**Hand-over after the visit: orchard monitoring robot**

The customer inspects trellised apple orchards for growers and builds its own field equipment. Its scouts walk the grass lanes and miss pests high in the trees. It wants a tracked, battery-driven monitoring robot with eight pan-tilt cameras, four low and four that rise, to photograph both rows in one pass. It will assemble ten a year and repair them itself.

**Size.** At most 850 mm wide, 1,100 mm long and 260 kg. It travels in a van, so at most 1.75 m high when lowered. Hail nets hang at 2.6 m.

**Cameras.** The low ones sit no higher than 1.1 m; the upper ones must reach at least 2.0 m within 20 s and stay up without power. Each covers everything on its own side, from grass to treetop, and swings a quarter turn within 2 s.

**Driving.** 1 m/s with the cameras down, on wet grass and slopes up to 15°, turning on the spot. Stones and prunings lie up to 50 mm high.

**Power.** Three hours' work on a charge from a 48 V system, at a mean draw of 600 W. Their chargers give 58 V and 10 A, and charging happens with the battery in place.

**Safety.** Nobody walks beside it. It needs a stop on the machine and one by radio, and must halt within 1 m from full speed.

**Surroundings.** Rain, spray mist and dust, and sunny days of 30 °C.

**Service.** Tracks wear. Two people in a yard must be able to change one with hand tools, leaving the camera equipment in place.

**Cost.** This is a premium machine: a lost day in the season hurts more than the purchase price. Even so, ten a year must carry any special tooling, so say where money goes into it. Processes and suppliers are open.

# The design

## What the lane and the van demand

I work with an estimated 205 kg, or 2,010 N. A 15° slope takes 2,010 × sin 15° = 520 N, and grass at 10% rolling resistance another 200 N. Turning on the spot is harder on each track. With 610 mm of track on the ground and a side friction of 0.6, it takes 0.6 × 2,010 × 0.61 / 4 = 184 N m, or 331 N a track at 556 mm spacing.

The cameras must stand above the van's height limit, so the upper four need a lift.

## Choices that shape the machine

| Question | Chosen | Rejected, and why |
|---|---|---|
| Track width | 170 mm; 772 mm over the edge guards | 230 mm: the same hull and gaps give 892 mm, over the limit |
| Upper cameras | Two nested tubes, 800 mm stroke | Fixed mast: cameras at 2.0 m don't fit under 1.75 m |
| Lift drive | Trapezoidal screw | Belt hoist: only its brake would hold the load |
| Sprocket support | Own shaft and bearings | Sprocket on the reducer's shaft: track pull would load the gearbox |
| Battery | Low in the hull | In the upper box: quick to swap, but 22 kg would sit over 400 mm up |

The hull is a steel trough 360 mm wide between the tracks. A separate aluminium box above it holds computer, lift and camera supply. Four posts carry it on lugs in the hull's sides.

## Tracks that stay on and come off

Each track has a 750 W servo with a 30:1 reducer, rated at 64 N m and 160 N m peak. Eleven teeth at 60 mm pitch make 660 mm a turn, an effective radius of 105 mm. At 100 rpm that is 1.1 m/s.

- Straight up 15°: (520 + 200) / 2 × 0.105 = 38 N m.
- Turning on the level: (331 + 100) × 0.105 = 45 N m.
- Turning on the slope: (331 + 100 + 260) × 0.105 = 73 N m, above the rating but under half the peak.
- Parked on the slope: 27 N m, against a brake of 3.2 × 30 = 96 N m.

The upper run leaves the idler at 27°, so the spring's 2,520 N gives a static track tension of 2,520 / (1 + cos 27°) = 1,330 N a run. In reverse, rated drive adds 64 / 0.105 = 610 N to one run, and the sprocket sees at most 1,330 + 1,940 = 3,270 N. The near 6206 bearing takes 3,270 × 94 / 55 = 5,590 N. At 100 rpm and a 19.5 kN rating, that is about 7,000 h.

The idler slides on a stainless wear plate against a 140 N/mm die spring, closed 18 mm: 2,520 N. Driving forward, the sprocket at the front pulls through the upper run, so both runs at the idler carry the drive force. At a grip of 1.0 on level ground that is at most 2 × 1,005 = 2,010 N, so the track slips before the idler yields. A stone can push it forward 10 mm. The road wheels are unsprung, which is simpler but rougher on the cameras; if test pictures blur, the camera mounts must be damped.

Each wheel is two acetal discs on a hub. With the outer discs off, the guide horns pass over the bare hubs.

## A mast without play

The servo gives 0.64 N m. A 4:1 belt and a Tr 20 × 4 screw at 29% efficiency turn this into 2π × 2.56 × 0.29 / 0.004, about 1,150 N. The moving 15 kg weighs 147 N; the rest covers friction, bellows and dirt. The screw turns at 750 rpm, so the mast rises at 50 mm/s. Its thread angle of 4° locks by itself, and the motor's brake holds 1.3 × 4 = 5.2 N m against jolts.

The tubes run on eight acetal pads, 184 mm apart at full lift. On a 15° slope the load leans with 15 × 9.81 × sin 15° = 38 N, 777 mm above the upper pads: 38 × 777 / 184 = 160 N on the lower ones and 38 × 961 / 184 = 198 N on the upper ones. Rubber rings preload the pads with about 200 N, which only just keeps them in contact at a standstill; a jolt there can lift them briefly, so stiffer rings or a lower slope limit for the raised mast must be settled before release.

A pleated bellows keeps rain off the column.

## Eight identical heads

The pan axes lie level on the diagonals. A full turn of pan and 110° of tilt cover the outward half of the view. A slip ring avoids winding cables.

- **Pan:** 0.8 kg, taken as 10 mm off centre, needs 0.08 N m; the seal adds 0.03 and acceleration 0.035. Stepper and 22:88 gears are rated at 0.4 N m.
- **Tilt:** imbalance 0.04, seals 0.02 and acceleration 0.014 N m make 0.07, against 0.1 N m from a direct gimbal motor. This is the thinner margin of the two.

## Materials and processes for ten machines

| Pieces | Material | Process and what it asks |
|---|---|---|
| Hull sides, track frames | S355 | Laser cut; slots and pins set them for welding |
| Belly, rear frame, deck, panels, skirts | S235 | Laser, bend; holes clear of bends |
| Sprocket | C45 | Laser; teeth hardened |
| Axles, sprocket shafts | 42CrMo4 | Turned, zinc plated |
| Wheel discs; hubs | Acetal; 6061-T6 | Turned |
| Box hood and ends | 5052-H32 | Laser, bend, weld |
| Louvre panels | 5052-H32 | Turret punch |
| Mast tubes; foot plate, nut block | 6061-T6 | Sawn; milled |
| Lower camera elbows | A356 | Sand cast round one core; 4.5 mm walls |
| Upper mounts, necks | 6061-T6 | Turned |
| Bells, yokes | PA12 | Powder printed, painted; seal faces turned |
| Balls, cheek covers | PA12 | Powder printed, painted |
| Windows | Acrylic | Laser cut |

The special tooling money goes into the elbows' pattern and core box. Moulds for bells and yokes would take more than these, and eighty of each a year hardly pay for them. They would buy weatherproof, coloured-through parts with repeatable seal faces; printed ones need paint, which can chip, and a cut on the lathe instead. Only quotes could bring the moulds back.

Bought parts include motors, drivers, battery, tracks, bearings, screw set, bellows, zoom cameras and slip rings.

## Leads between moving parts

Seven leads join hull and box through one conduit and part at a sealed plug. They fill its 22 signal ways: Ethernet takes 8, CAN 2, and torque-off, mast-down switch and stop button 4 each. An energy chain beside the mast carries supply and data to a switch in the crosshead. Lower camera leads run inside pedestals and elbows.

A stop slows the tracks at 1 m/s². After 1.2 s a relay opens the contactor and removes drive torque. A radio signal lost for 0.3 s counts as a stop, and the robot halts within 1.1 × 0.3 + 0.605 = 0.94 m. That leaves about 0.05 s for the controller's response; if it needs more, top speed must drop to 1.0 m/s, which gives 0.8 m. The operator carries an 868 MHz hand transmitter with a latching stop button, matched to the controller's receiver; it isn't on the parts list yet. Above the lowered position, speed is held to 0.3 m/s.

## Assembly and yard work

Weld and coat the hull; fit tensioners, axles, hubs and electrics, then drives and tracks. Strap in the battery and close panels and deck. Bolt the bench-built column to the box floor, lower the hood with its stop button over it, then add bellows, crosshead and heads.

To change a track, set the hull on blocks, remove four skirt screws, slacken the idler, and take off the outer discs and sprocket screws. The track slides off sideways under deck and box. Removing the battery is slow: box and deck must come off first.

## Check against the visit

| Target | Verdict |
|---|---|
| 850 × 1,100 mm | Met: 772 × about 988 mm |
| 1.75 m lowered, 2.6 m raised | Met: 1,546 and 2,346 mm |
| 260 kg | To be weighed: 205 kg estimated; it may come to 233 kg, at which turning on the slope takes about 83 N m |
| Low cameras to 1.1 m; upper from 2.0 m | Met: 0.94 m; about 2.25 m at the upper switch |
| Raised in 20 s, held unpowered | Met by calculation: 800 / 50 = 16 s; self-locking screw and brake |
| View; quarter turn in 2 s | Met by calculation: full pan with 0 to 90° of tilt reaches every outward direction; 90 / 100 = 0.9 s plus ramps, about 1 s |
| 1 m/s | Met: 1.1 m/s, mast down, with 38 of the rated 64 N m straight up 15° |
| 15° slope, turning | Turning missed so far: torque met for short turns only, as 73 N m is above the rated 64; grip on wet grass to be tested, and tipping too, as the front road wheel is only 170 mm ahead of the mast; turning needs a grip of 691 / (1,005 × cos 15°) = 0.71, above the 0.6 assumed sideways, so it will probably slide: can it turn on flatter ground instead? |
| 50 mm stones | Met: 63 mm under the drain valves, 53 mm with the lugs sunk in |
| 3 h at 600 W | Met when new if the draw holds: 3 × 600 = 1,800 Wh, 75% of 48 × 50 = 2,400 Wh; a battery aged below that must be replaced; draw to be tested |
| 58 V, 10 A charging in place | Met at the rear socket and its fuse, both for 15 A; the battery's charging voltage to be confirmed by its supplier |
| Two stops, halt in 1 m | 1.1² / 2 = 0.6 m, and 0.94 m plus response after a lost radio signal; to be tested on wet grass, and the radio's range among the trees too; the machine's own button stands on the box, 0.66 m up, as on the rear panel it would be only about 0.27 m above the ground |
| Rain, mist, dust | To be tested |
| 30 °C in sun | To be tested: cameras estimated at 63 °C, rated for 70 °C; battery and drivers in the closed hull, and the computer, still to be worked out |
| Track change | Met by layout, with under 3 mm between the track and the fender's edge as it slides out; to be tried and timed, and the edge trimmed if tolerances close the gap |
| Cost | Not costed; special tooling is down to the elbows' pattern and core box |

Raising the mast lifts the centre of mass by 15 × 800 / 205 = 59 mm. The 0.3 m/s limit accepts slower high-level surveys in exchange for stability. It doesn't prevent tipping on a slope, and that need is missed so far: the safe angle must be worked out from the centre of mass, less what braking and a 50 mm stone add. Beyond it the controller must keep the mast down, or halt the tracks until it is, as lowering takes 16 s.

## Tall mast, steep ground

Neither the mast's slope limit nor a remedy for turning on slopes is in the model that follows. The limit holds up its release; turning on slopes waits for the buyer's answer.

design.py (build123d, millimetres) builds the pieces and their assembly, and ends with product, the parts list, where each made piece names the folder of its shop programs. Its other words: bodies: what moves as one, the first standing still; joins: how the copies of a body hold; joints: a tree, each at 0 in the pose drawn; stops: copies that meet at the end of a range; couples: gears, screws, belts and cables; rolls: how it runs on the floor; springs: their two ends; cables: drawn only; order: each copy with the way it comes from, and how far; show: about six seconds of the product at work; along: threaded on before the wire is fixed; slings: cloth or cord fast to two bodies; yearly: how many are made in a year; spec: the ratings, loads, sizes and flows of such a product; drives: what moves each axis; tools: tool points with their payload; tolerances: datums, sizes and fits that matter, by piece. Part 1 of 6:

FILE: design.py
"""Tracked orchard monitoring robot: a skid-steer carrier, a lift column in a bellows and eight pan-tilt camera heads."""
import math
from functools import cache

from build123d import *


# ---------------------------------------------------------------- sizes
SHIM, GAUGE_18, GAUGE_16, GAUGE_14, GAUGE_11, PLATE_4, PLATE_6, PLATE_10, PLATE_13 = 0.46, 1.21, 1.52, 1.9, 3.04, 4.76, 6.35, 9.53, 12.7  # stock sheet and plate
CLEAR = {3: 3.4, 4: 4.5, 5: 5.5, 6: 6.6, 8: 9, 10: 11, 16: 17}  # holes for screws
PITCH = {3: 0.5, 4: 0.7, 5: 0.8, 6: 1, 8: 1.25, 10: 1.5, 12: 1.75, 16: 2}
CLINCH = {4: (5.4, 7.9, 2), 5: (6.4, 8.7, 2), 6: (8.7, 11, 4), 8: (10.5, 12.7, 5.5)}  # self-clinching nuts: hole, body, height
KEY_TIGHT, DOWEL_FIT = 0.03, 0.02  # keyways in shafts are P9; a dowel's holes are reamed so much under and over
PILOT = {2.9: 2.3, 3.9: 3.1}  # for tapping screws in plastics
DIAGONALS = (225, 315, 45, 135)  # rear left, rear right, front right, front left

# Running gear
TRACK_X, TRACK_W, CARCASS, CORD, LUG, LINKS = 278, 170, 15, 5, 10, 36
TRACK_T = CARCASS + LUG
IDLER_R, WHEEL_R, WHEEL_W, WHEEL_GROOVE, WHEEL_SEAT = 95, 65, 136, 56, 48
IDLER_AT = (-440, IDLER_R + TRACK_T)
WHEELS_AT = [(y, WHEEL_R + TRACK_T) for y in (-210, -20, 170)] + [(-300, 224)]  # three road wheels and the carrier wheel
SPROCKET_AT, SPROCKET_R, SPROCKET_TEETH, TOOTH_H = (302, 189), 100, 11, 10
SPROCKET_PILOT, SPROCKET_BOLTS = 40, (29, 6)
HOUSING_BOLTS, HOUSING_SPIGOT, HOUSING_FLANGE = (50, 4, 45), 75, 12
HUB_FLANGE, HUB_WEB, HUB_SPIGOT, HUB_END, DISC_BOLTS = 82, 12, 56, 58, (35, 4, 45)
WHEEL_SEAL, HUB_CAP_T = (26, 47, 7), 4
AXLE_PILOT, AXLE_COLLAR, AXLE_FLATS, IDLER_BOSS, IDLER_BOLTS, SUNK_D = 18, 44, (36, 16), 56, (21, 4, 45), 18.5
RECOIL, TAKE_UP = 10, 18  # the idler yields forward to a stone, and is set back as the track wears
GUIDES, GUIDE_BUSH, GUIDE_GRIP = [(x, y) for x in (-47, 55) for y in (-34, 34)], (14, 26, 3), PLATE_13 + 0.5  # about the idler; a bush's body, flange and flange thickness
# ISO 10243 yellow, 140 N/mm: 2,520 N as fitted, which holds the idler to 140 N m at the sprocket (the track slips at 120), and 3,920 N at the stop, 24% closed
SPRING, SPRING_FREE, SPRING_SEAT, SPRING_ROOM, TONGUE = (16, 32, 97), 115, 32, 35, (11, 9)
LUG_SIZE, TENSION_OFF = (19.05, 44.45, 27), PLATE_10 + GAUGE_16 + PLATE_13 / 2
STOP_PIN_D, TENSION_HEX, THREAD_RELIEF, WASHER_T, LOCK_NUT_H, SPANNER_ROOM = 15.5, (23.812, 8), (9.4, 4), 3, 6, 60
INNER_IDLER_FACE = 62  # the idler's inner disc is narrower, and passes the spring
B6204, B6206, B7202, B3804, B6803 = (20, 28.6, 47, 14), (30, 40, 62, 16), (15, 21.4, 35, 11), (20, 23.8, 32, 10), (17, 19.9, 26, 5)  # bore, inner ring, outside, width

# Hull and deck
HULL_X, HULL_Z, DECK_Z, FENDER_Z = 180, 65, 312, 350
HULL_IN, HULL_TOP, WALL_Z = HULL_X - PLATE_6, DECK_Z - GAUGE_14, HULL_X - TRACK_X
REAR_Y, KNEE_Z, PANEL_SLOPE, PANEL_LENGTH, PANEL_X = -538, 195, 41, 177, 179
NOSE = [(250, HULL_TOP), (390, 240), (390, 145), (310, HULL_Z)]
LIP_Y = (-352, 205)
DECK_Y, VALLEY_X, FENDER_X, SKIRT_X, SKIRT_Z = (-401, 272), 185, 349, 381, 145
SKIRT_REAR, SKIRT_FRONT = [(DECK_Y[0], 178), (-345, SKIRT_Z)], [(110, SKIRT_Z), (DECK_Y[1], 300)]
DECK_SCREWS = [(x, y) for x in (-158, 158) for y in (-370, 228)]
RAIL_X, RAIL_W, RAIL_H, RAIL_Y, RAIL_FLOOR = 114, 40, 19, (-390, 252), 9
RAIL_BOLTS = (-370, 228)
PANEL_SCREWS = [(x, 16) for x in (-165, -65, 65, 165)] + [(x, 157) for x in (-165, 165)]  # across, down the slope
APRON_SCREWS = [(x, 82) for x in (-165, -52, 52, 165)]  # across, height
NOSE_SCREWS = [(x, s) for x in (-160, 0, 160) for s in (38, 136)]
CONTROLS = {"Voltmeter": (0, 48), "Start button": (-22, 88), "Key switch": (70, 50), "Data socket": (70, 94), "Service socket": (-100, 59), "Charging socket": (0, 140)}
CONTROL_HOLES = {"Start button": 16, "Stop button": 22, "Key switch": 22, "Data socket": 16, "Service socket": 22, "Charging socket": 22}
PANEL_HOLES = {name: d for name, d in CONTROL_HOLES.items() if name in CONTROLS}
METER_CUT, METER_BEZEL, GASKET_T, GASKET_GAP = (45, 26), (51, 32), 1.5, 1
HULL_TAB, TAB_PLAY, FLOOR_TABS, APRON_TAB = 30, 0.2, (-380, -115, 260), 130  # tabs set the hull's pieces for welding
DRAINS, DRAIN_HOLE = [(x, y) for x in (-150, 150) for y in (-512, 285)], 12
AERIAL_HOLE, STOP_AERIAL_AT, LINK_AERIAL_AT = 16, (0, 87), (0, 190)  # on the nose and on the box
STOP_AT = (0, -225)  # the stop button stands on the box, within reach of a standing person
SKIRT_HOLE = (73, 160)
GUARD_BOND = 0.6  # room for paint and elastic adhesive on each face of a skirt, in its edge guard's slot
TRIM_SCREWS, TRIM_T = (245, 330), 10
SKIRT_FLANGE, SKIRT_SCREWS = 36, [(y, 0) for y in (-350, -160, 30, 220)]  # each skirt is screwed under its fender's chamfer, and comes off for a change of track
BUFFERS_Y, VENT_SLOT, TOP_VENTS = (-272, 75), (90, 5), [(FENDER_X - 11, y) for y in (-168, 28)]
EAVES_VENTS = [(y, -12) for y in (-226, -58, 110)]  # both rows of slots keep clear of the bends
TRUNK_AT, TRUNK_HOLE, CONDUIT = (0, -150), 32, (23, 28, 80)
SOCKET_BACK, SOCKET_THREAD, PLUG_NOSE, PLUG_BODY = 10, 24, (24, 10), (34, 30)  # the trunk parts at the box's floor
BATTERY, BATTERY_Y, STRAP_W, STRAP_BOLT, STOP_H = (270, 350, 205), -155, 25, 156, 45
BATTERY_PAD, PAD_GAP = 10, 7  # straps and stops squeeze the pads by 30%
BELLY_Z = HULL_Z + GAUGE_11
RIB, RIB_PITCH, RIB_GAP, REST, REST_X = 12.7, 85, 6, (50, 12, 3), 105  # the battery rests on rubber at the ribs' ends, clear of a dent in the belly
BATTERY_Z = BELLY_Z + RIB + REST[2]
STRAP_H = BATTERY_Z - BELLY_Z + BATTERY[2] + PAD_GAP
POST_X, DECK_LUG = 158, (36, 32)  # the box stands on the hull's sides through four posts

# Equipment box
BASE_Z, BASE_X, BOX_X, BOX_Y, SHOULDER_Z, BOX_TOP = 397, 313, 260, (-318, 260), 622, 662
FLOOR_Z, BOX_CHAMFER, FLANGE_X = BASE_Z + PLATE_10, BOX_TOP - SHOULDER_Z, 287
SUPPORT_Y, SUPPORT_FOOT, SUPPORT_BOLT, SUPPORT_RAIL, SUPPORT_TOP = (-215, 105), (237, 78), (276, -45), -20, [(x, 24) for x in (-FLANGE_X, FLANGE_X)]
GUSSETS_Y, GUSSET = (-153, 22, 197), (44, 38)
FLANGE_BOLTS = [(x, y) for x in (-FLANGE_X, FLANGE_X) for y in (-240, -65, 110)]
HANDLES_Y, HANDLE_Z, HANDLE_SPAN, HANDLE_OUT, HANDLE_D, HANDLE_R, HANDLE_THREAD = (-190, 100), 533, 116, 50, 11.112, 20, 16
HANDLE_PLATE = (160, 80)
LOUVRE_Z, LOUVRE_PANEL, LOUVRE, LOUVRE_PITCH, LOUVRE_COUNT = 515, (372, 174), (62, 14, 5), (90, 26.5), (4, 5)
LOUVRE_SCREWS = [(x, z) for x in (-175, 0, 175) for z in (-75, 75)]
COLUMN_WAY = 150
BOX_DRAINS, UNIT_FOOT, UNIT_Z = [(x, y) for x in (-235, 235) for y in (-295, 235)], (70, 30), FLOOR_Z + PLATE_6

# Lift column; its own x and y lie on the diagonals
STROKE, LEAD, OUTER, OUTER_WALL, INNER, INNER_WALL = 800, 4, 114.3, 4.76, 88.9, 3.175
COLUMN_OFF = 9  # the tubes stand to one side in the bellows, and the energy chain hangs on the other
PILLAR_H, PILLAR_PILOT, FOOT_T, FOOT_BOLTS, FOOT_DOWELS = 46, (13, 4), 25.4, [(x, y) for x in (-50, 50) for y in (-75, 75)], [(0, -75), (15, 75)]
FOOT_Z = FLOOR_Z + PILLAR_H
FOOT_TOP = FOOT_Z + FOOT_T
BELT_PLAY = (-4, 2)  # the lift motor shifts so far: inward to free its belt, outward to tension it
LIFT_MOTOR_X, MOTOR_SEAT, LIFT_MOTOR_BOLTS, RETAINER_BOLTS = 103.6, 5, (35, 4, 45), (24, 4, 45)
LIFT_PILOT = 50.2  # for the pilot of a 60 mm servo
PULLEY_TEETH, BELT_PITCH, BELT_W, PULLEY_Z = (18, 72), 5, 15, 428  # HTD 5M, 450 long and 3.7 thick: it passes in the 7.5 under the screw's end
BUFFER_H, BUFFER_AT, BLOCK_H, NUT_RECESS, NUT_BOLT, NUT_THREAD = 10, 31, 47, (64, 19), 21, 15
BLOCK_PLAY, BLOCK_LEAD_IN, STEADY_PLAY = 0.1, 1, 0.6  # the nut block is milled to suit its tube's bore, so that the walls stay flat under the pads' screws
NIPPLE_Z, NIPPLE_THREAD, GREASE_WAY, NIPPLE_HOLES = 40, 10, 3, (14, 20)  # with the mast down, a grease gun reaches the nut through both tubes
MAST_Z, OUTER_TOP = FOOT_TOP + BUFFER_H, 1502
PAD, PAD_RING, PAD_RECESS, MAGNET_SEAT = (60, 30, 7.45), (18, 3.5), (25.5, 2.4), (7.9, 3.2)  # the ring is squeezed by 18% and presses with about 200 N
UPPER_PAD_PINS, LOWER_PAD_PINS = ((24, 9.5), 4.2), ((20, 0), 8.7)  # half spacing and hole
LOWER_PAD_Z, UPPER_PAD_Z = MAST_Z + PAD[1] / 2, OUTER_TOP - PAD[1] / 2
SWITCH_Z, SWITCH_SCREW = [LOWER_PAD_Z + lift for lift in (0, STROKE)], 12
MAST_DOWN_Z = SWITCH_Z[0] + 6  # the mast-down switch closes before the lower limit switch stops the lift
CHAIN, CHAIN_R, CHAIN_X, CHAIN_Z, CHAIN_PLAY = (12.5, 16), 38, -11, (900, 1326), 1.5  # its section, its bend, and the heights of bend and fixed end
ANCHOR, ANCHOR_HOLES = (9.525, 15.875, 70), [(0, 6), (0, 18)]
TROUGH_Z, TROUGH_EDGE, TROUGH_SCREWS = (640, 1435), 40, [(47, z) for z in (690, 1045, 1400)]
TROUGH_LIP, LIP_SPAN = (6, 16, 30), (-30, 46)  # its upright part, its length and its angle
BELLOWS, PLEAT, FOLDS, BELLOWS_CORNER = 186, 19, 54, 14
GUIDE_FOLDS, GUIDE_NOSE, GUIDE_PLAY, FABRIC = (13, 26), (31, 52), 0.75, 2  # two of its frames ride on outer tube and trough at every height
COLLAR, COLLAR_SCREWS = 212, (99, 64)
CROSSHEAD, CROSSHEAD_Z, TRAY_SCREW = 228.6, (1425, 1517), (88, 12)
FLOOR_GASKET, FLOOR_GAP = 3, 2  # the foam under the crosshead's wall is squeezed by a third
TRAY_Z = CROSSHEAD_Z[0] - FLOOR_GAP
PLUG_T, PLUG_BOLTS = PLATE_10, 28
ANTENNA_WAY, FEED_HOLE = 16, 24  # wide enough for the leads' plugs
PEDESTAL_R, PEDESTAL_PLATE, PEDESTAL_TUBE, PEDESTAL_BOLTS, PEDESTAL_TOP = 178, (142, 104), (101.6, 57.15, 3.175), (58, 41), 781
LOWER_AT, UPPER_AT = (414, 943), (351, 1464)  # radius and height of the ball centres
MOUNT_D, MOUNT_FLANGE, MOUNT_BOLTS, MOUNT_DIMPLE = 112, 6, (45, 3, 90), (4, 19, 3)  # the dimple's diameter, height and depth
ELBOW_FOOT, ELBOW_NOTCH = 7, (12.7, 14)

# Camera head; origin at the ball's centre, z along the pan axis, x along the tilt axis, y up
BALL_R, BALL_X, BALL_SPLIT, BALL_FACE, SHELL = 66, 43, -30, -55, 3
VENT_WAY, VENT_D = (38, 19, 50), 8
BALL_SEAM, GRILLE_SLOT, GRILLE = (-15, 0.8, 0.6), (8, 2), [(x, -2) for x in range(26, 39, 4)]  # the seam's place, width and depth; the grille's slots are as deep, and blind
CAP_SCREWS = [(x, z) for x in (-27, 27) for z in (-42, 42)]
WINDOW_D, WINDOW_T, ZOOM_EAR, ZOOM_SEAT = 64, 3, 33, -38
CHEEK_X, COVER_X, COVER_R, COVER_SCREWS, BOSS_X, CHEEK_BOSS = 44, 48.5, 43, [(30, 12), (-30, 12)], 51, 7
CHEEK_WELLS, WELL_D, WELL_DEEP = [(39, -48), (-39, -48)], 5.5, 1.5
YOKE_R, YOKE_Z, YOKE_BOLTS, YOKE_SEAT, SEAL_R = 75.5, -79, (21, 3, 90), -76, 78.5
SEAL_H, SEAL_HEEL, SEAL_LIP, SEAL_BITE = 5.5, 1, 0.4, 0.4  # the lip only bends: about 1 N on the yoke, and 0.03 N m of drag
SEAL_FREE = 4  # the strip's height before the yoke bends its lip, which follows the run-out of bell and yoke
RIM_Z, NECK_Z, NECK_D, SPIGOT_D, SPIGOT_L, NECK_SCREWS = -72, -192, 64, 50, 20, (0, 90, 180)
NECK_PLAY, NECK_BORE, NECK_PILOT, NECK_BOLTS, NECK_THREAD, NECK_RING_D = 0.06, 24, 28, (19.5, 3, 30), 15, 54
BELL = [(82, RIM_Z), (78.5, -100), (71, -130), (59, -158), (44, -180), (NECK_D / 2, NECK_Z)]
TETHER_X, HOOK_AT, HOOK = -38, (-41, -189), (8, 3.5, 23, 2)  # the snap hook of a lower tether: the radii of its two ends, their distance, and its wire
TILT_BORE = B6803[2] + 0.03  # the bearing is bonded in
TILT_SEAT, TILT_FLOOR, TILT_MOTOR_D, TILT_MOTOR_L, ROTOR_PILOT, ROTOR_BOLT, STATOR_BOLT = 21, 2.5, 40, 18, 5, 7.5, 7
STATOR_PIN = (2.2, 3)  # the hole for the stator's locating pin
TILT_SEAL, CARRIER_D, SLIP_FIT = (20, 26, 4), 44, 0.05  # each seal drags with about 0.01 N m
PIVOT_BOLT, PIVOT_FLANGE, PIVOT_PILOT, PIVOT_BORE, TILT_LEAD = 20.5, 3, 32, 7, 2.5
MICRO_PLUG_D, TILT_PLUG, CAMERA_PLUG = 6, (33, 44), (27, 45)  # both plugs pass the pivots' bores; their two ends on the tilt axis
ZOOM_BODY, ZOOM_BACK, COOLER, COOLER_BASE, COOLER_SCREWS = (32, 42), 24, (30, 15, 10), 3, [(0, -18), (0, 18)]  # the cooler's width, and the heights of its sink and its fan
TILT_RANGE, TILT_OVERRUN, TILT_STOP = (-10, 100), 2, (21.5, 3, 14)  # the stop pin's radius, diameter and length
PAN_Z, PAN_T, PAN_D, PAN_HUB_Z, PAN_BOLTS, BOARD_BOLTS = -95, 4, 149, -113, (70.5, 3, 30), (20.5, 3, 30)
MODULE, BACKLASH, PAN_TEETH, GEAR_W, NEMA_14 = 0.8, 0.06, (22, 88), 7, 26
PAN_MOTOR_Y = MODULE * sum(PAN_TEETH) / 2
PAN_MOTOR_BOLTS = [(s * NEMA_14 / 2, PAN_MOTOR_Y + s * NEMA_14 / 2) for s in (-1, 1)]
ROTOR_SLEEVE = (9, 14.5, 5)  # soft, and only pushed into the spindle: the slip ring's rotor floats, and comes out with the board
FEED_PLUG = (-216, -190)  # its two ends on the pan axis
HEAD_BOARD, BOARD_T = (-44, -44, 44, 22), 1.6
HEAD_PLUGS = {"feed": (0, -37), "pan motor": (-33, 8)}  # on the board
POWER_BOARD, POWER_BOARD_BOLTS, STANDOFF_H = (-85, -35, 55, 35), [(x, y) for x in (-80, 50) for y in (-30, 30)], 10
POWER_PLUGS = {"inlet": (30, 28), "computer": (0, 28), "switch": (-28, 28), "mast": (-56, 28), "fan 1": (-30, -29), "fan 2": (-12, -29), "signals": (30, -29)}

# Bought boxes: place, size, and the half spacing of the holes in their two ears
UNITS = {
    "Track driver": ([(-85, 128, BELLY_Z), (85, 128, BELLY_Z)], (95, 120, 40), 67),
    "Contactor": ([(-95, -440, BELLY_Z)], (50, 56, 62), 35),
    "Precharge unit": ([(-146, -440, BELLY_Z)], (40, 70, 32), 42),
    "Brake chopper": ([(0, 250, BELLY_Z)], (120, 70, 40), 42),
    "Fuse box": ([(-20, -440, BELLY_Z)], (64, 80, 34), 47),
    "Drive controller": ([(80, -440, BELLY_Z)], (100, 100, 32), 57),
    "Computer": ([(-165, -175, UNIT_Z)], (140, 170, 62), 92),
    "Ethernet switch": ([(-170, 130, UNIT_Z)], (100, 160, 36), 87),
    "Converter": ([(200, -60, UNIT_Z)], (76, 120, 42), 67),
    "Lift driver": ([(200, 150, UNIT_Z)], (76, 118, 36), 66),
}
POWER_BOARD_AT, PLENUM, FANS_AT, FAN_HOLES = (115, -205), (338, 126, 22), [(-60, 0), (60, 0)], 71.5  # 80 mm fans
FILTER_T = 10
PLENUM_BEAD = 3  # the box end's opening passes the pan with its weld
HUB_AT, HUB_SIZE, HUB_EAR = (84, 0), (30, 80, 34), 47

LOW, HIGH = (Align.CENTER, Align.CENTER, Align.MIN), (Align.CENTER, Align.CENTER, Align.MAX)


# ---------------------------------------------------------------- helpers
def ring(radius, count, start=0):
    return [(radius * math.cos(a), radius * math.sin(a)) for a in (math.radians(start + 360 * k / count) for k in range(count))]


def corners(x, y, at=(0, 0)):
    return [(at[0] + i * x, at[1] + j * y) for i in (-1, 1) for j in (-1, 1)]


def turned(points, angle):
    c, s = math.cos(math.radians(angle)), math.sin(math.radians(angle))
    return [(x * c - y * s, x * s + y * c) for x, y in points]


def outline(points, plane=Plane.XY):
    """A face through corner points; a third number rounds that corner."""
    with BuildSketch() as face:
        Polygon(*[p[:2] for p in points], align=None)
        for p in points:
            if len(p) > 2:
                fillet(face.vertices().sort_by_distance((p[0], p[1], 0))[0], p[2])
    flat = face.face()
    return plane * (flat if flat.normal_at().Z > 0 else -flat)


def slab(points, low, high, plane=Plane.XY, mode=Mode.ADD):
    extrude(outline(points, plane.offset(low)), amount=high - low, dir=plane.z_dir, mode=mode)


def block(x, y, z, mode=Mode.ADD):
    with Locations((x[0], y[0], z[0])):
        Box(x[1] - x[0], y[1] - y[0], z[1] - z[0], align=Align.MIN, mode=mode)


def rod(d, low, high, at=((0, 0),), plane=Plane.XY, mode=Mode.ADD):
    with Locations(*[plane.location * Pos(x, y, low) for x, y in at]):
        Cylinder(d / 2, high - low, align=LOW, mode=mode)


def bore(d, low, high, at=((0, 0),), plane=Plane.XY):
    rod(d, low, high, at, plane, Mode.SUBTRACT)


def chamfered(points):
    """A turned outline of (radius, z); a third number chamfers that corner."""
    out = []
    for before, p, after in zip([points[-1], *points], points, [*points[1:], points[0]]):
        if len(p) == 2:
            out.append(p)
            continue
        for q in (before, after):
            length = math.dist(p[:2], q[:2])
            out.append((p[0] + (q[0] - p[0]) * p[2] / length, p[1] + (q[1] - p[1]) * p[2] / length))
    return out


def lathe(points, mode=Mode.ADD):
    revolve(outline(chamfered(points), Plane.XZ), Axis.Z, mode=mode)


def fold(path, t, spans, plane, radius=None):
    """Bent sheet. path: corners of one face, the metal on its right; spans: each corner's extent along the plane's normal."""
    radius, spans = radius or t, spans if isinstance(spans, list) else [spans] * len(path)
    points = [Vector(*p) for p in path]
    ways = [(b - a).normalized() for a, b in zip(points, points[1:])]
    right = [Vector(w.Y, -w.X) for w in ways]
    lifted = lambda p, z: plane.from_local_coords((p.X, p.Y, z))
    setback, pieces = [0] * len(path), []
    for k in range(1, len(path) - 1):
        turn = math.atan2(ways[k - 1].cross(ways[k]).Z, ways[k - 1].dot(ways[k]))
        face_r = radius if turn > 0 else radius + t
        setback[k] = face_r * math.tan(abs(turn) / 2)
        start = points[k] - ways[k - 1] * setback[k]
        centre = start - right[k - 1] * math.copysign(face_r, turn)
        end = Face(Wire.make_polygon([lifted(p, z) for p, z in ((start, spans[k][0]), (start, spans[k][1]), (start + right[k - 1] * t, spans[k][1]), (start + right[k - 1] * t, spans[k][0]))]))
        pieces.append(Solid.revolve(end, abs(math.degrees(turn)), Axis(lifted(centre, 0), plane.z_dir * math.copysign(1, turn))))
    for k, way in enumerate(ways):
        a, b = points[k] + way * setback[k], points[k + 1] - way * setback[k + 1]
        leg = Face(Wire.make_polygon([lifted(a, spans[k][0]), lifted(a, spans[k][1]), lifted(b, spans[k + 1][1]), lifted(b, spans[k + 1][0])]))
        pieces.append(Solid.extrude(leg, lifted(right[k] * t, 0) - plane.origin))
    add(pieces)


def oval(width, height, centre, tilt, fullness):
    """A smooth closed section across x, between an ellipse (2) and a rounded rectangle (4)."""
    shape = lambda v: math.copysign(abs(v) ** (2 / fullness), v)
    points = [centre + Vector(0, width / 2 * shape(round(s, 9)), 0) + tilt * (height / 2 * shape(round(c, 9))) for c, s in ring(1, 12)]
    ways = [Vector(0, width / 3, 0), tilt * (-height / 3), Vector(0, -width / 3, 0), tilt * (height / 3)]
    return Wire([Edge.make_spline((points * 2)[3 * k:3 * k + 4], [ways[k], ways[(k + 1) % 4]], parameters=[0, 1, 2, 3], scale=False) for k in range(4)])


def gear_face(teeth):
    """Involute teeth at 20 degrees, the first on +x."""
    pitch, pressure = MODULE * teeth / 2, math.radians(20)
    base, root, tip = pitch * math.cos(pressure), pitch - 1.25 * MODULE, pitch + MODULE
    involute = lambda r: math.tan(math.acos(min(base / r, 1))) - math.acos(min(base / r, 1))
    half = lambda r: math.pi / 2 / teeth - BACKLASH / 2 / pitch + involute(pitch) - involute(r)
    at = lambda r, a: (r * math.cos(a), r * math.sin(a), 0)
    edges = []
    for k in range(teeth):
        a, following = 2 * math.pi * k / teeth, 2 * math.pi * (k + 1) / teeth
        edges += [Edge.make_three_point_arc(*[at(r, a - half(r)) for r in (root, pitch, tip)]), Edge.make_line(at(tip, a - half(tip)), at(tip, a + half(tip))),
                  Edge.make_three_point_arc(*[at(r, a + half(r)) for r in (tip, pitch, root)]), Edge.make_line(at(root, a + half(root)), at(root, following - half(root)))]
    return Face(Wire(edges))


def loop(wheels, extra):
    """The line of a band round wheels (x, y, radius), counter-clockwise and extra outside them; it starts on the first wheel's +x."""
    normals = []
    for (x0, y0, r0), (x1, y1, r1) in zip(wheels, [*wheels[1:], wheels[0]]):
        normals.append(math.atan2(y1 - y0, x1 - x0) - math.acos((r0 - r1) / math.hypot(x1 - x0, y1 - y0)))
    on = lambda k, a: (wheels[k][0] + (wheels[k][2] + extra) * math.cos(a), wheels[k][1] + (wheels[k][2] + extra) * math.sin(a), 0)
    arc = lambda k, a, b: Edge.make_three_point_arc(on(k, a), on(k, a + (b - a) % (2 * math.pi) / 2), on(k, b))
    edges = [arc(0, 0, normals[0])]
    for k in range(len(wheels)):
        following = (k + 1) % len(wheels)
        edges += [Edge.make_line(on(k, normals[k]), on(following, normals[k])), arc(following, normals[k], normals[following] if following else 0)]
    return Wire(edges)


# ---------------------------------------------------------------- standard parts
def socket(across, top, depth):
    slab(ring(across / math.sqrt(3), 6), top - depth, top, mode=Mode.SUBTRACT)


def shank(d, length):
    return [(0, -length), (d / 2, -length, min(0.12 * d, 0.6)), (d / 2, 0)]


@cache
def make_cap_screw(d, length):  # ISO 4762
    head, key = {3: (5.5, 2.5), 4: (7, 3), 5: (8.5, 4), 6: (10, 5), 8: (13, 6)}[d]
    with BuildPart() as screw:
        lathe([*shank(d, length), (head / 2, 0), (head / 2, d, d / 10), (0, d)])
        socket(key, d, 0.55 * d)
    return screw.part


@cache
def make_button_screw(d, length):  # ISO 7380
    head, key = {3: (5.7, 2), 4: (7.6, 2.5), 5: (9.5, 3), 6: (10.5, 4), 8: (14, 5)}[d]
    with BuildPart() as screw:
        with BuildSketch(Plane.XZ):
            with BuildLine():
                Polyline((0.38 * d, 0.55 * d), (0, 0.55 * d), *chamfered(shank(d, length)), (head / 2, 0), (head / 2, 0.08 * d))
                RadiusArc((head / 2, 0.08 * d), (0.38 * d, 0.55 * d), -d)
            make_face()
        revolve(axis=Axis.Z)
        socket(key, 0.55 * d, 0.32 * d)
    return screw.part


@cache
def make_countersunk_screw(d, length):  # ISO 10642
    with BuildPart() as screw:
        lathe([*shank(d, length)[:2], (d / 2, -0.62 * d), (1.12 * d, 0), (0, 0)])
        socket(0.625 * d, 0, 0.4 * d)
    return screw.part


@cache
def make_tapping_screw(d, length):  # pan head, cross recess
    head, high = 1.9 * d, 0.83 * d
    with BuildPart() as screw:
        lathe([(0, -length), (0.1 * d, -length), (d / 2, 0.8 * d - length), (d / 2, 0), (head / 2, 0), (head / 2, high, 0.33 * d), (0, high)])
        with Locations((0, 0, high)), PolarLocations(0, 2, angular_range=180):
            Box(d, 0.22 * d, d / 2, align=HIGH, mode=Mode.SUBTRACT)
    return screw.part


@cache
def make_set_screw(d, length):  # ISO 4026
    with BuildPart() as screw:
        lathe([*shank(d, length), (0, 0)])
        socket(d / 2, 0, 1.5)
    return screw.part


def hexagon(across, high):
    slab(ring(across / math.sqrt(3), 6), 0, high)
    lathe([(0, 0), (across / 2 - 0.1, 0), (0.6 * across, 0.07 * across), (0.6 * across, high - 0.07 * across), (across / 2 - 0.1, high), (0, high)], Mode.INTERSECT)


@cache
def make_dowel(d, length):  # ISO 2338
    with BuildPart() as pin:
        lathe([(0, 0), (d / 2, 0, d / 10), (d / 2, length, d / 10), (0, length)])
    return pin.part


@cache
def make_o_ring(inside, cord):
    with BuildPart() as o_ring:
        Torus((inside + cord) / 2, cord / 2)
    return o_ring.part


@cache
def make_nut(d, across, high, collar=0):  # with a collar: ISO 10511
    with BuildPart() as nut:
        hexagon(across, high)
        if collar:
            lathe([(0, high), (0.47 * across, high), (0.4 * across, high + collar), (0, high + collar)])
        bore(d, 0, high + collar)
    return nut.part


@cache
def make_clinch_nut(d):
    with BuildPart() as nut:
        rod(CLINCH[d][1], 0, CLINCH[d][2])
        rod(CLINCH[d][0], -0.9, 0)
        bore(d, -0.9, CLINCH[d][2])
    return nut.part


@cache
def make_stud(d, length):  # self-clinching, flush with the sheet's far face
    with BuildPart() as stud:
        lathe([(0, 0), (d / 2, 0), (d / 2, length, min(0.12 * d, 0.6)), (0, length)])
    return stud.part


@cache
def make_ring(inside, outside, high):  # washers, seals, the rings of bearings
    with BuildPart() as part:
        rod(outside, 0, high)
        bore(inside, 0, high)
    return part.part


@cache
def make_disc(d, high):  # magnets, caps, membranes
    with BuildPart() as disc:
        rod(d, 0, high)
    return disc.part


def make_inner_ring(size):
    return make_ring(size[0], size[1], size[3])


@cache
def make_outer_ring(size):
    with BuildPart() as part:
        lathe([(size[1] / 2 + 0.1, 0.3), (size[2] / 2 - 3, 0.3), (size[2] / 2 - 3, 0), (size[2] / 2, 0, 0.3), (size[2] / 2, size[3], 0.3), (size[2] / 2 - 3, size[3]),
               (size[2] / 2 - 3, size[3] - 0.3), (size[1] / 2 + 0.1, size[3] - 0.3)])
    return part.part


@cache
def make_circlip(groove, outside, thick):  # DIN 471
    with BuildPart() as clip:
        rod(outside, 0, thick)
        bore(groove, 0, thick)
        block((0, outside), (-1.5, 1.5), (0, thick), Mode.SUBTRACT)
    return clip.part


@cache
def make_key(width, high, length):  # DIN 6885 A; it stands on x = 0 and runs along z
    with BuildPart() as key:
        with BuildSketch(Plane.YZ):
            SlotOverall(length, width, rotation=90)
        extrude(amount=high)
    return key.part


def keyway(width, floor, length, z):
    add(make_key(width - KEY_TIGHT, 10, length).moved(Pos(floor, 0, z)), mode=Mode.SUBTRACT)


# ---------------------------------------------------------------- hull and deck
SLOPE = Vector(0, math.cos(math.radians(PANEL_SLOPE)), math.sin(math.radians(PANEL_SLOPE)))
PANEL_TOP = Vector(0, REAR_Y, KNEE_Z) + SLOPE * PANEL_LENGTH
PANEL = Plane(PANEL_TOP, (1, 0, 0), Vector(1, 0, 0).cross(SLOPE))  # outer face of the control slope
APRON = Plane((0, REAR_Y, 0), (1, 0, 0), (0, -1, 0))
NOSE_WAY = Vector(0, NOSE[1][0] - NOSE[0][0], NOSE[1][1] - NOSE[0][1]).normalized()
BONNET = Plane((0, *NOSE[0]), (1, 0, 0), Vector(1, 0, 0).cross(NOSE_WAY))  # outer face of the hull's nose
FRAME_KNEE = (REAR_Y + GAUGE_14, KNEE_Z - GAUGE_14 * math.tan(math.radians(45 - PANEL_SLOPE / 2)))
STERN = [(FRAME_KNEE[0], HULL_Z), FRAME_KNEE, (FRAME_KNEE[0] + (HULL_TOP - FRAME_KNEE[1]) * SLOPE.Y / SLOPE.Z, HULL_TOP)]
FENDER = [(VALLEY_X, DECK_Z), (VALLEY_X + FENDER_Z - DECK_Z, FENDER_Z), (FENDER_X, FENDER_Z), (SKIRT_X, FENDER_Z - SKIRT_X + FENDER_X)]
down_slope = lambda points: [(x, -s) for x, s in points]
unit_screws = lambda name: [(x, y + s * UNITS[name][2]) for x, y, _ in UNITS[name][0] for s in (-1, 1)]
HULL_UNITS = [name for name, unit in UNITS.items() if unit[0][0][2] == BELLY_Z]
BOX_UNITS = [name for name in UNITS if name not in HULL_UNITS]
STRAP_BOLTS = [(x, BATTERY_Y + y) for x in (-STRAP_BOLT, STRAP_BOLT) for y in (-113, 60)]
RIBS_Y = [BATTERY_Y + k * RIB_PITCH for k in (-1, 0, 1)]
SUPPORTS = [Pos(0, SUPPORT_Y[0]), Pos(0, SUPPORT_Y[1]) * Rot(0, 0, 180)]
on_supports = lambda points: [tuple((at * Pos(x, y)).position)[:2] for at in SUPPORTS for x, y in points]
SUPPORT_FEET = [(s * SUPPORT_BOLT[0], SUPPORT_BOLT[1]) for s in (-1, 1)]
SUPPORT_RAILS, SUPPORT_POSTS = ([(s * x, SUPPORT_RAIL) for s in (-1, 1)] for x in (RAIL_X, POST_X))
RAIL_HOLES = [(x, y) for x in (-RAIL_X, RAIL_X) for y in RAIL_BOLTS]
HOUSING_HOLES = [(SPROCKET_AT[0] + y, SPROCKET_AT[1] + z) for y, z in ring(*HOUSING_BOLTS)]
STOPS_Y = [BATTERY_Y + s * (BATTERY[1] / 2 + PAD_GAP + PLATE_6 / 2) for s in (-1, 1)]
STOP_TAB = (BELLY_Z + 8, BELLY_Z + 26)
SPRING_END, RECOIL_STOP = SPRING_SEAT + SPRING[2], SPRING_SEAT + TONGUE[0] + RECOIL  # ahead of the idler
HEX_START, HEX_END = SPRING_END + WASHER_T, SPRING_END + WASHER_T + TENSION_HEX[1]
LUG_START = HEX_END + SPRING_FREE - SPRING[2] + 2 + LOCK_NUT_H  # run right into the lug, the screw frees the spring
LUG_END = LUG_START + LUG_SIZE[0]
TENSION_END = LUG_END + TAKE_UP + 2  # at the end of the take-up, the screw still fills the lug


@cache
def make_hull_side():  # drawn flat: x is the robot's y, y its height
    with BuildPart() as side:
        with BuildSketch():
            add(outline([STERN[0], *[(*p, 2 * GAUGE_11) for p in (*STERN[1:], *NOSE)]]))
            with Locations(*[(y, HULL_Z) for y in FLOOR_TABS]):
                Rectangle(HULL_TAB + 2 * TAB_PLAY, 2 * GAUGE_11, mode=Mode.SUBTRACT)
            with Locations((FRAME_KNEE[0], APRON_TAB)):
                Rectangle(2 * GAUGE_11, HULL_TAB + 2 * TAB_PLAY, mode=Mode.SUBTRACT)
            with Locations(*[(y, HULL_TOP) for _, y in on_supports(SUPPORT_POSTS[:1])]):
                Rectangle(DECK_LUG[1] + 2 * TAB_PLAY, 2 * PLATE_13, mode=Mode.SUBTRACT)
            with Locations(*[(y, sum(STOP_TAB) / 2) for y in STOPS_Y]):
                Rectangle(PLATE_6 + 2 * TAB_PLAY, STOP_TAB[1] - STOP_TAB[0] + 2 * TAB_PLAY, mode=Mode.SUBTRACT)
        extrude(amount=PLATE_6)
        bore(AXLE_PILOT + 0.3, 0, PLATE_6, WHEELS_AT)
        bore(HOUSING_SPIGOT + 0.4, 0, PLATE_6, [SPROCKET_AT])
        bore(CLEAR[8], 0, PLATE_6, HOUSING_HOLES)
    return side.part


@cache
def make_track_frame():  # pinned through the axle holes and welded all round on the hull's side; it carries the axles and the idler's slide
    (y, z), (carrier_y, carrier_z), (front_y, wheel_z) = IDLER_AT, WHEELS_AT[3], WHEELS_AT[2]
    low, half = HULL_Z + GAUGE_11, LUG_SIZE[1] / 2 + TAB_PLAY
    with BuildPart() as frame:
        slab([(y - 70, low, 20), (front_y + 35, low, 10), (front_y + 35, wheel_z + 26, 20), (y + LUG_END + 20, wheel_z + 26, 8), (y + LUG_END + 20, 2 * z - low), (carrier_y + 26, carrier_z + 28, 24),
              (carrier_y - 28, carrier_z + 28, 24), (carrier_y - 36, 2 * z - low, 10), (y - 70, 2 * z - low, 20)], 0, PLATE_10)
        window = [(SPRING_END - SPRING_FREE - (TENSION_END - LUG_START) - 2, SPRING_ROOM / 2), (SPRING_END - TAKE_UP - 16, SPRING_ROOM / 2), (SPRING_END - TAKE_UP - 4, SPANNER_ROOM / 2),
                  (LUG_START, SPANNER_ROOM / 2), (LUG_START, half), (LUG_END, half)]  # room for spring, spanner and lug
        slab([(y + u, z + s * v) for s in (1, -1) for u, v in window[::s]], 0, PLATE_10, mode=Mode.SUBTRACT)
        bore(AXLE_PILOT + 0.3, 0, PLATE_10, WHEELS_AT)
        bore(8, 0, PLATE_10, [(y + u, z + v) for u, v in GUIDES])
    return frame.part


@cache
def make_battery_stop():  # a cross member at each end of the battery; water passes its cut corners
    half = [(HULL_IN - 16, BELLY_Z), (HULL_IN - 10, STOP_TAB[0]), (HULL_X - 1, STOP_TAB[0]), (HULL_X - 1, STOP_TAB[1]), (HULL_IN, STOP_TAB[1]), (HULL_IN, BELLY_Z + STOP_H)]
    with BuildPart() as stop:
        slab([*half, *[(-x, z) for x, z in half[::-1]]], -PLATE_6 / 2, PLATE_6 / 2)
    return stop.part


@cache
def make_belly_rib():  # welded across the belly, one bears the whole robot on a stump; water passes its ends
    with BuildPart() as rib:
        Box(2 * (HULL_IN - RIB_GAP), RIB, RIB, align=LOW)
    return rib.part


@cache
def make_belly():
    with BuildPart() as belly:
        fold([(LIP_Y[1], HULL_TOP), *NOSE, (STERN[0][0] + GAUGE_11, HULL_Z)], GAUGE_11, (-HULL_IN, HULL_IN), Plane.YZ)
        for y in FLOOR_TABS:
            block((-HULL_X, HULL_X), (y - HULL_TAB / 2, y + HULL_TAB / 2), (HULL_Z, BELLY_Z))
        slab([(*p, 10) for p in ((-140, 50), (140, 50), (140, 124), (-140, 124))], -GAUGE_11, 0, BONNET, Mode.SUBTRACT)  # service opening
        bore(CLINCH[4][0], -GAUGE_11, 0, NOSE_SCREWS, BONNET)
        bore(CLINCH[5][0], HULL_TOP - GAUGE_11, HULL_TOP, DECK_SCREWS[1::2])
        bore(CLINCH[6][0], HULL_TOP - GAUGE_11, HULL_TOP, RAIL_HOLES[1::2])
        bore(4, HULL_Z, BELLY_Z, [p for name in HULL_UNITS for p in unit_screws(name)])
        bore(6, HULL_Z, BELLY_Z, STRAP_BOLTS)
        bore(DRAIN_HOLE, HULL_Z, BELLY_Z, DRAINS)
    return belly.part


@cache
def make_rear_frame():
    with BuildPart() as frame:
        fold([*STERN, (LIP_Y[0], HULL_TOP)], GAUGE_11, (-HULL_IN, HULL_IN), Plane.YZ)
        block((-HULL_X, HULL_X), (FRAME_KNEE[0], FRAME_KNEE[0] + GAUGE_11), (APRON_TAB - HULL_TAB / 2, APRON_TAB + HULL_TAB / 2))
        slab([(*p, 10) for p in down_slope([(-145, 28), (145, 28), (145, 158), (-145, 158)])], -6, 0, PANEL, Mode.SUBTRACT)
        slab([(*p, 10) for p in ((-145, 98), (145, 98), (145, 172), (-145, 172))], -6, 0, APRON, Mode.SUBTRACT)
        bore(CLINCH[4][0], -6, 0, down_slope(PANEL_SCREWS), PANEL)
        bore(CLINCH[4][0], -6, 0, APRON_SCREWS, APRON)
        bore(CLINCH[5][0], HULL_TOP - GAUGE_11, HULL_TOP, DECK_SCREWS[::2])
        bore(CLINCH[6][0], HULL_TOP - GAUGE_11, HULL_TOP, RAIL_HOLES[::2])
    return frame.part


@cache
def make_deck_lug():  # welded into a notch of the hull's side
    edge = HULL_X - POST_X
    with BuildPart() as lug:
        slab([(edge, -DECK_LUG[1] / 2), (edge, DECK_LUG[1] / 2), (edge - DECK_LUG[0], DECK_LUG[1] / 2, 5), (edge - DECK_LUG[0], -DECK_LUG[1] / 2, 5)], 0, PLATE_13)
        bore(8, 0, PLATE_13)
    return lug.part


@cache
def make_rear_panel():
    with BuildPart() as panel:
        fold([(REAR_Y, HULL_Z), (REAR_Y, KNEE_Z), (PANEL_TOP.Y, PANEL_TOP.Z)], GAUGE_14, (-PANEL_X, PANEL_X), Plane.YZ)
        bore(CLEAR[4], -GAUGE_14, 0, down_slope(PANEL_SCREWS), PANEL)
        bore(CLEAR[4], -GAUGE_14, 0, APRON_SCREWS, APRON)
        for name, d in PANEL_HOLES.items():
            bore(d + 0.3, -GAUGE_14, 0, down_slope([CONTROLS[name]]), PANEL)
        with Locations(PANEL.location * Pos(*down_slope([CONTROLS["Voltmeter"]])[0])):
            Box(METER_CUT[0] + 0.4, METER_CUT[1] + 0.4, GAUGE_14, align=HIGH, mode=Mode.SUBTRACT)
    return panel.part


@cache
def make_front_panel():
    top = Vector(0, *NOSE[0]) + NOSE_WAY * 4
    with BuildPart() as panel:
        fold([(NOSE[2][0], NOSE[2][1] + 4), NOSE[1], (top.Y, top.Z)], GAUGE_14, (-PANEL_X, PANEL_X), Plane.YZ)
        bore(CLEAR[4], 0, GAUGE_14, NOSE_SCREWS, BONNET)
        bore(AERIAL_HOLE + 0.3, 0, GAUGE_14, [STOP_AERIAL_AT], BONNET)
    return panel.part


EAVES = Plane(((FENDER[2][0] + FENDER[3][0]) / 2, 0, (FENDER[2][1] + FENDER[3][1]) / 2), (0, 1, 0), (1, 0, 1))  # the right fender's chamfer


def eaves_openings(low, high, hole):
    """The slots and screw holes that a fender's chamfer shares with its skirt."""
    with BuildSketch(EAVES.offset(low)) as slots:
        with Locations(*EAVES_VENTS):
            SlotOverall(*VENT_SLOT)
    extrude(slots.sketch, amount=high - low, dir=EAVES.z_dir, mode=Mode.SUBTRACT)
    bore(hole, low, high, SKIRT_SCREWS, EAVES)


@cache
def make_deck():
    with BuildPart() as deck:
        fold([(0, DECK_Z), *FENDER], GAUGE_14, (-DECK_Y[1], -DECK_Y[0]), Plane.XZ)
        with BuildSketch(Plane.XY.offset(FENDER_Z)):
            with Locations(*TOP_VENTS):
                SlotOverall(*VENT_SLOT, rotation=90)
        extrude(amount=-GAUGE_14, mode=Mode.SUBTRACT)
        eaves_openings(-GAUGE_14, 0, CLEAR[5])
        mirror(about=Plane.YZ)
        bore(CLEAR[5], HULL_TOP, DECK_Z, DECK_SCREWS)
        bore(CLEAR[6], HULL_TOP, DECK_Z, RAIL_HOLES)
        bore(CLEAR[10], HULL_TOP, DECK_Z, on_supports(SUPPORT_POSTS))
        bore(TRUNK_HOLE, HULL_TOP, DECK_Z, [TRUNK_AT])
        bore(CLINCH[8][0], FENDER_Z - GAUGE_14, FENDER_Z, on_supports(SUPPORT_FEET))
        bore(CLEAR[4], FENDER_Z - GAUGE_14, FENDER_Z, [(s * x, DECK_Y[0] + TRIM_T / 2 + 2) for s in (-1, 1) for x in TRIM_SCREWS])
    return deck.part


@cache
def make_right_skirt():
    crease, reach, start = FENDER[3][1] - GAUGE_14 * math.sqrt(2), SKIRT_FLANGE / math.sqrt(2), DECK_Y[0] + TRIM_T + 5  # the flange starts ahead of the fender's trim
    with BuildPart() as skirt:
        fold([(SKIRT_X - reach, crease + reach), (SKIRT_X, crease), (SKIRT_X, SKIRT_Z)], GAUGE_14, (-DECK_Y[1], -start), Plane.XZ)
        block((SKIRT_X - GAUGE_14, SKIRT_X), (DECK_Y[0], start), (SKIRT_Z, crease - 2 * GAUGE_14))
        for edge, y in zip((SKIRT_REAR, SKIRT_FRONT), DECK_Y):
            slab([*edge, (y, SKIRT_Z)], 0, SKIRT_X, Plane.YZ, Mode.SUBTRACT)
        eaves_openings(-2 * GAUGE_14, -GAUGE_14, CLINCH[5][0])
        bore(8, 0, SKIRT_X, [SKIRT_HOLE], Plane.YZ)
    return skirt.part


@cache
def make_left_skirt():
    with BuildPart() as skirt:
        add(make_right_skirt())
        mirror(about=Plane.YZ, mode=Mode.REPLACE)
    return skirt.part


@cache
def make_fender_trim():  # closes the rear end of a fender
    (x0, z0), (x1, z1), (x2, z2), (x3, z3) = FENDER
    under, slant = GAUGE_14, GAUGE_14 * math.sqrt(2) + 0.3
    with BuildPart() as trim:
        slab([(x0 + 4, z0 + 4 - slant), (x1 + slant - under, z1 - under), (x2 - slant + under, z2 - under, 3), (x3 - 3, z3 + 3 - slant), (x3 - 3, z3 - 14), (x3 - 10, z3 - 14),
              (x2 - 14, z2 - 20, 8), (x1 + 10, z1 - 20, 8), (x0 + 14, z0), (x0 + 4, z0 - 4)], -TRIM_T / 2, TRIM_T / 2, Plane.XZ)
        bore(PILOT[3.9], FENDER_Z - 16, FENDER_Z, [(x, 0) for x in TRIM_SCREWS])
    return trim.part


@cache
def make_edge_guard():  # red, bonded over the rear edge of a skirt
    (y0, z0), (y1, z1) = SKIRT_REAR
    with BuildPart() as guard:
        slab([(y0 - 7, 304, 4), (y0 - 7, z0 - 4, 10), (y1 - 4, z1 - 6, 3), (y1 + 3, z1 + 5, 3), (y0 + 11, z0 + 3, 6), (y0 + 11, 304, 4)], -6, 6, Plane.YZ)
        fillet(guard.faces().filter_by(Axis.X).edges(), 2)
        slab([(y0, 310), (y0, z0), (y1, z1), (y1 + 20, z1), (y1 + 20, 310)], -GAUGE_14 / 2 - GUARD_BOND, GAUGE_14 / 2 + GUARD_BOND, Plane.YZ, Mode.SUBTRACT)
    return guard.part


@cache
def make_fender_buffer():
    with BuildPart() as buffer:
        Box(56, 14, 10, align=LOW)
        fillet(buffer.edges().group_by(Axis.Z)[-1] + buffer.edges().filter_by(Axis.Z), 3)
    return buffer.part


RAIL_HALF = [(RAIL_W / 2, 0), (RAIL_W / 2, RAIL_H - 1), (RAIL_W / 2 - 1, RAIL_H), (4.2, RAIL_H), (4.2, RAIL_H - 3), (9, RAIL_H - 3), (9, RAIL_FLOOR)]  # T-slot 8
RAIL_SECTION = [*RAIL_HALF, *[(-x, z) for x, z in RAIL_HALF[::-1]]]
RAIL_VOIDS = [[(s * x, z) for x, z in ((11.5, 2.5), (17.5, 2.5), (17.5, 16.5), (11.5, 16.5))] for s in (-1, 1)]


@cache
def make_deck_rail():
    with BuildPart() as rail:
        slab(RAIL_SECTION, -RAIL_Y[1], -RAIL_Y[0], Plane.XZ)
        for void in RAIL_VOIDS:
            slab(void, -RAIL_Y[1], -RAIL_Y[0], Plane.XZ, Mode.SUBTRACT)
        bore(CLEAR[6], 0, RAIL_H, [(0, y) for y in RAIL_BOLTS])
        bore(11, RAIL_FLOOR, RAIL_H, [(0, y) for y in RAIL_BOLTS])
    return rail.part


@cache
def make_rail_cap():
    with BuildPart() as cap:
        block((-RAIL_W / 2, RAIL_W / 2), (-4, 0), (0, RAIL_H))
        fillet(cap.edges().group_by(Axis.Y)[0], 1.5)
        for void in RAIL_VOIDS:  # its pegs are a little tight
            extrude(offset(outline(void, Plane.XZ), 0.04, kind=Kind.INTERSECTION, mode=Mode.PRIVATE), amount=8, dir=(0, 1, 0))
    return cap.part


@cache
def make_slot_nut():
    with BuildPart() as nut:
        block((-8.5, 8.5), (-11, 11), (-6.5, 0))
        bore(8, -6.5, 0)
    return nut.part


@cache
def make_battery():
    with BuildPart() as pack:
        Box(*BATTERY, align=LOW)
        fillet(pack.edges().filter_by(Axis.Z), 8)
        block((-50, 50), (-BATTERY[1] / 2 - 14, -BATTERY[1] / 2), (120, 150))  # its plug
    return pack.part

@cache
def make_battery_strap():
    x, top = BATTERY[0] / 2 + GAUGE_11 + 2, STRAP_H + GAUGE_11
    half = [(x, top), (x, GAUGE_11), (STRAP_BOLT + 12, GAUGE_11)]
    with BuildPart() as strap:
        fold([*[(-u, z) for u, z in half[::-1]], *half], GAUGE_11, (-STRAP_W / 2, STRAP_W / 2), Plane.XZ)
        bore(CLEAR[6] + 1, 0, GAUGE_11, [(-STRAP_BOLT, 0), (STRAP_BOLT, 0)])
    return strap.part


@cache
def make_battery_pad():
    with BuildPart() as pad:
        Box(BATTERY[0] - 20, STRAP_W, BATTERY_PAD, align=HIGH)
    return pad.part


@cache
def make_battery_rest():
    with BuildPart() as rest:
        Box(*REST, align=LOW)
    return rest.part


@cache
def make_unit(size, ear, fins=0):
    """A bought box with a screw ear at each end."""
    with BuildPart() as unit:
        Box(*size, align=LOW)
        chamfer(unit.edges().filter_by(Axis.Z), 2)
        Box(min(size[0] - 6, 40), 2 * ear + 12, 3, align=LOW)
        bore(CLEAR[4], 0, 3, [(0, -ear), (0, ear)])
        if fins:
            with Locations((0, 0, size[2])), GridLocations((size[0] - 10) / fins, 0, fins, 1):
                Box((size[0] - 10) / fins / 2, size[1], 8, align=HIGH, mode=Mode.SUBTRACT)
    return unit.part


@cache
def make_voltmeter():
    with BuildPart() as meter:
        with Locations((0, 0, GASKET_GAP)):
            Box(*METER_BEZEL, 2.5, align=LOW)
            Box(*METER_CUT, 20 + GASKET_GAP, align=HIGH)
        with Locations((0, 0, GASKET_GAP + 2.5)):
            Box(METER_CUT[0] - 6, METER_CUT[1] - 8, 0.5, align=HIGH, mode=Mode.SUBTRACT)
        for s in (-1, 1):
            slab([(s * 22, -GAUGE_14), (s * 23.3, -GAUGE_14), (s * 22, -9)], -4, 4, Plane.XZ)  # its catches
    return meter.part


@cache
def make_meter_gasket():
    with BuildPart() as gasket:
        Box(*METER_BEZEL, GASKET_T, align=LOW)
        Box(*METER_CUT, GASKET_T, align=LOW, mode=Mode.SUBTRACT)
    return gasket.part


@cache
def make_aerial():  # a rubber whip on a sealed bulkhead foot
    with BuildPart() as aerial:
        lathe([(0, -14), (AERIAL_HOLE / 2, -14, 0.6), (AERIAL_HOLE / 2, 0), (13, 0), (13, 14, 3), (6.5, 14), (4.5, 150, 2), (0, 150)])
    return aerial.part


@cache
def make_control(name):
    """Panel switches and capped sockets; the panel's face is z = 0."""
    r = CONTROL_HOLES[name] / 2
    head = {"Start button": [(9.5, 0), (9.5, 2.5, 1), (6.5, 2.5), (6.5, 2), (0, 2)],
            "Stop button": [(14, 0), (14, 8, 1), (9, 8), (9, 20), (16, 20), (16, 29), (12, 33), (0, 35)],
            "Key switch": [(14, 0), (14, 7, 2), (0, 7)],
            "Data socket": [(12, 0), (12, 3), (10.5, 3), (10.5, 15, 1.5), (0, 15)],
            "Service socket": [(14.5, 0), (14.5, 3), (12.5, 3), (12.5, 17, 1.5), (0, 17)],
            "Charging socket": [(17, 0), (17, 3), (15.5, 3), (15.5, 19, 2), (0, 19)]}[name]
    with BuildPart() as control:
        lathe([(0, -32), (r - 1.5, -32), (r - 1.5, -14), (r, -14), (r, 0), *head])
        if name == "Key switch":
            slab([(-4, 7), (4, 7), (9, 16), (9, 27, 4), (-9, 27, 4), (-9, 16)], -1.2, 1.2, Plane.YZ)
        if "socket" in name:  # the strap of its cap
            with Locations(Rot(0, 0, {"Data socket": 200, "Service socket": 100, "Charging socket": -45}[name]) * Pos(head[2][0] + 2, 0, head[3][1] - 5)):
                Box(10, 6, 3)
    return control.part


# ---------------------------------------------------------------- running gear; z is the axle, 0 the middle of the track
TRACK_WHEELS = [(*SPROCKET_AT, SPROCKET_R), (*WHEELS_AT[3], WHEEL_R), (*IDLER_AT, IDLER_R), (*WHEELS_AT[2], WHEEL_R)]
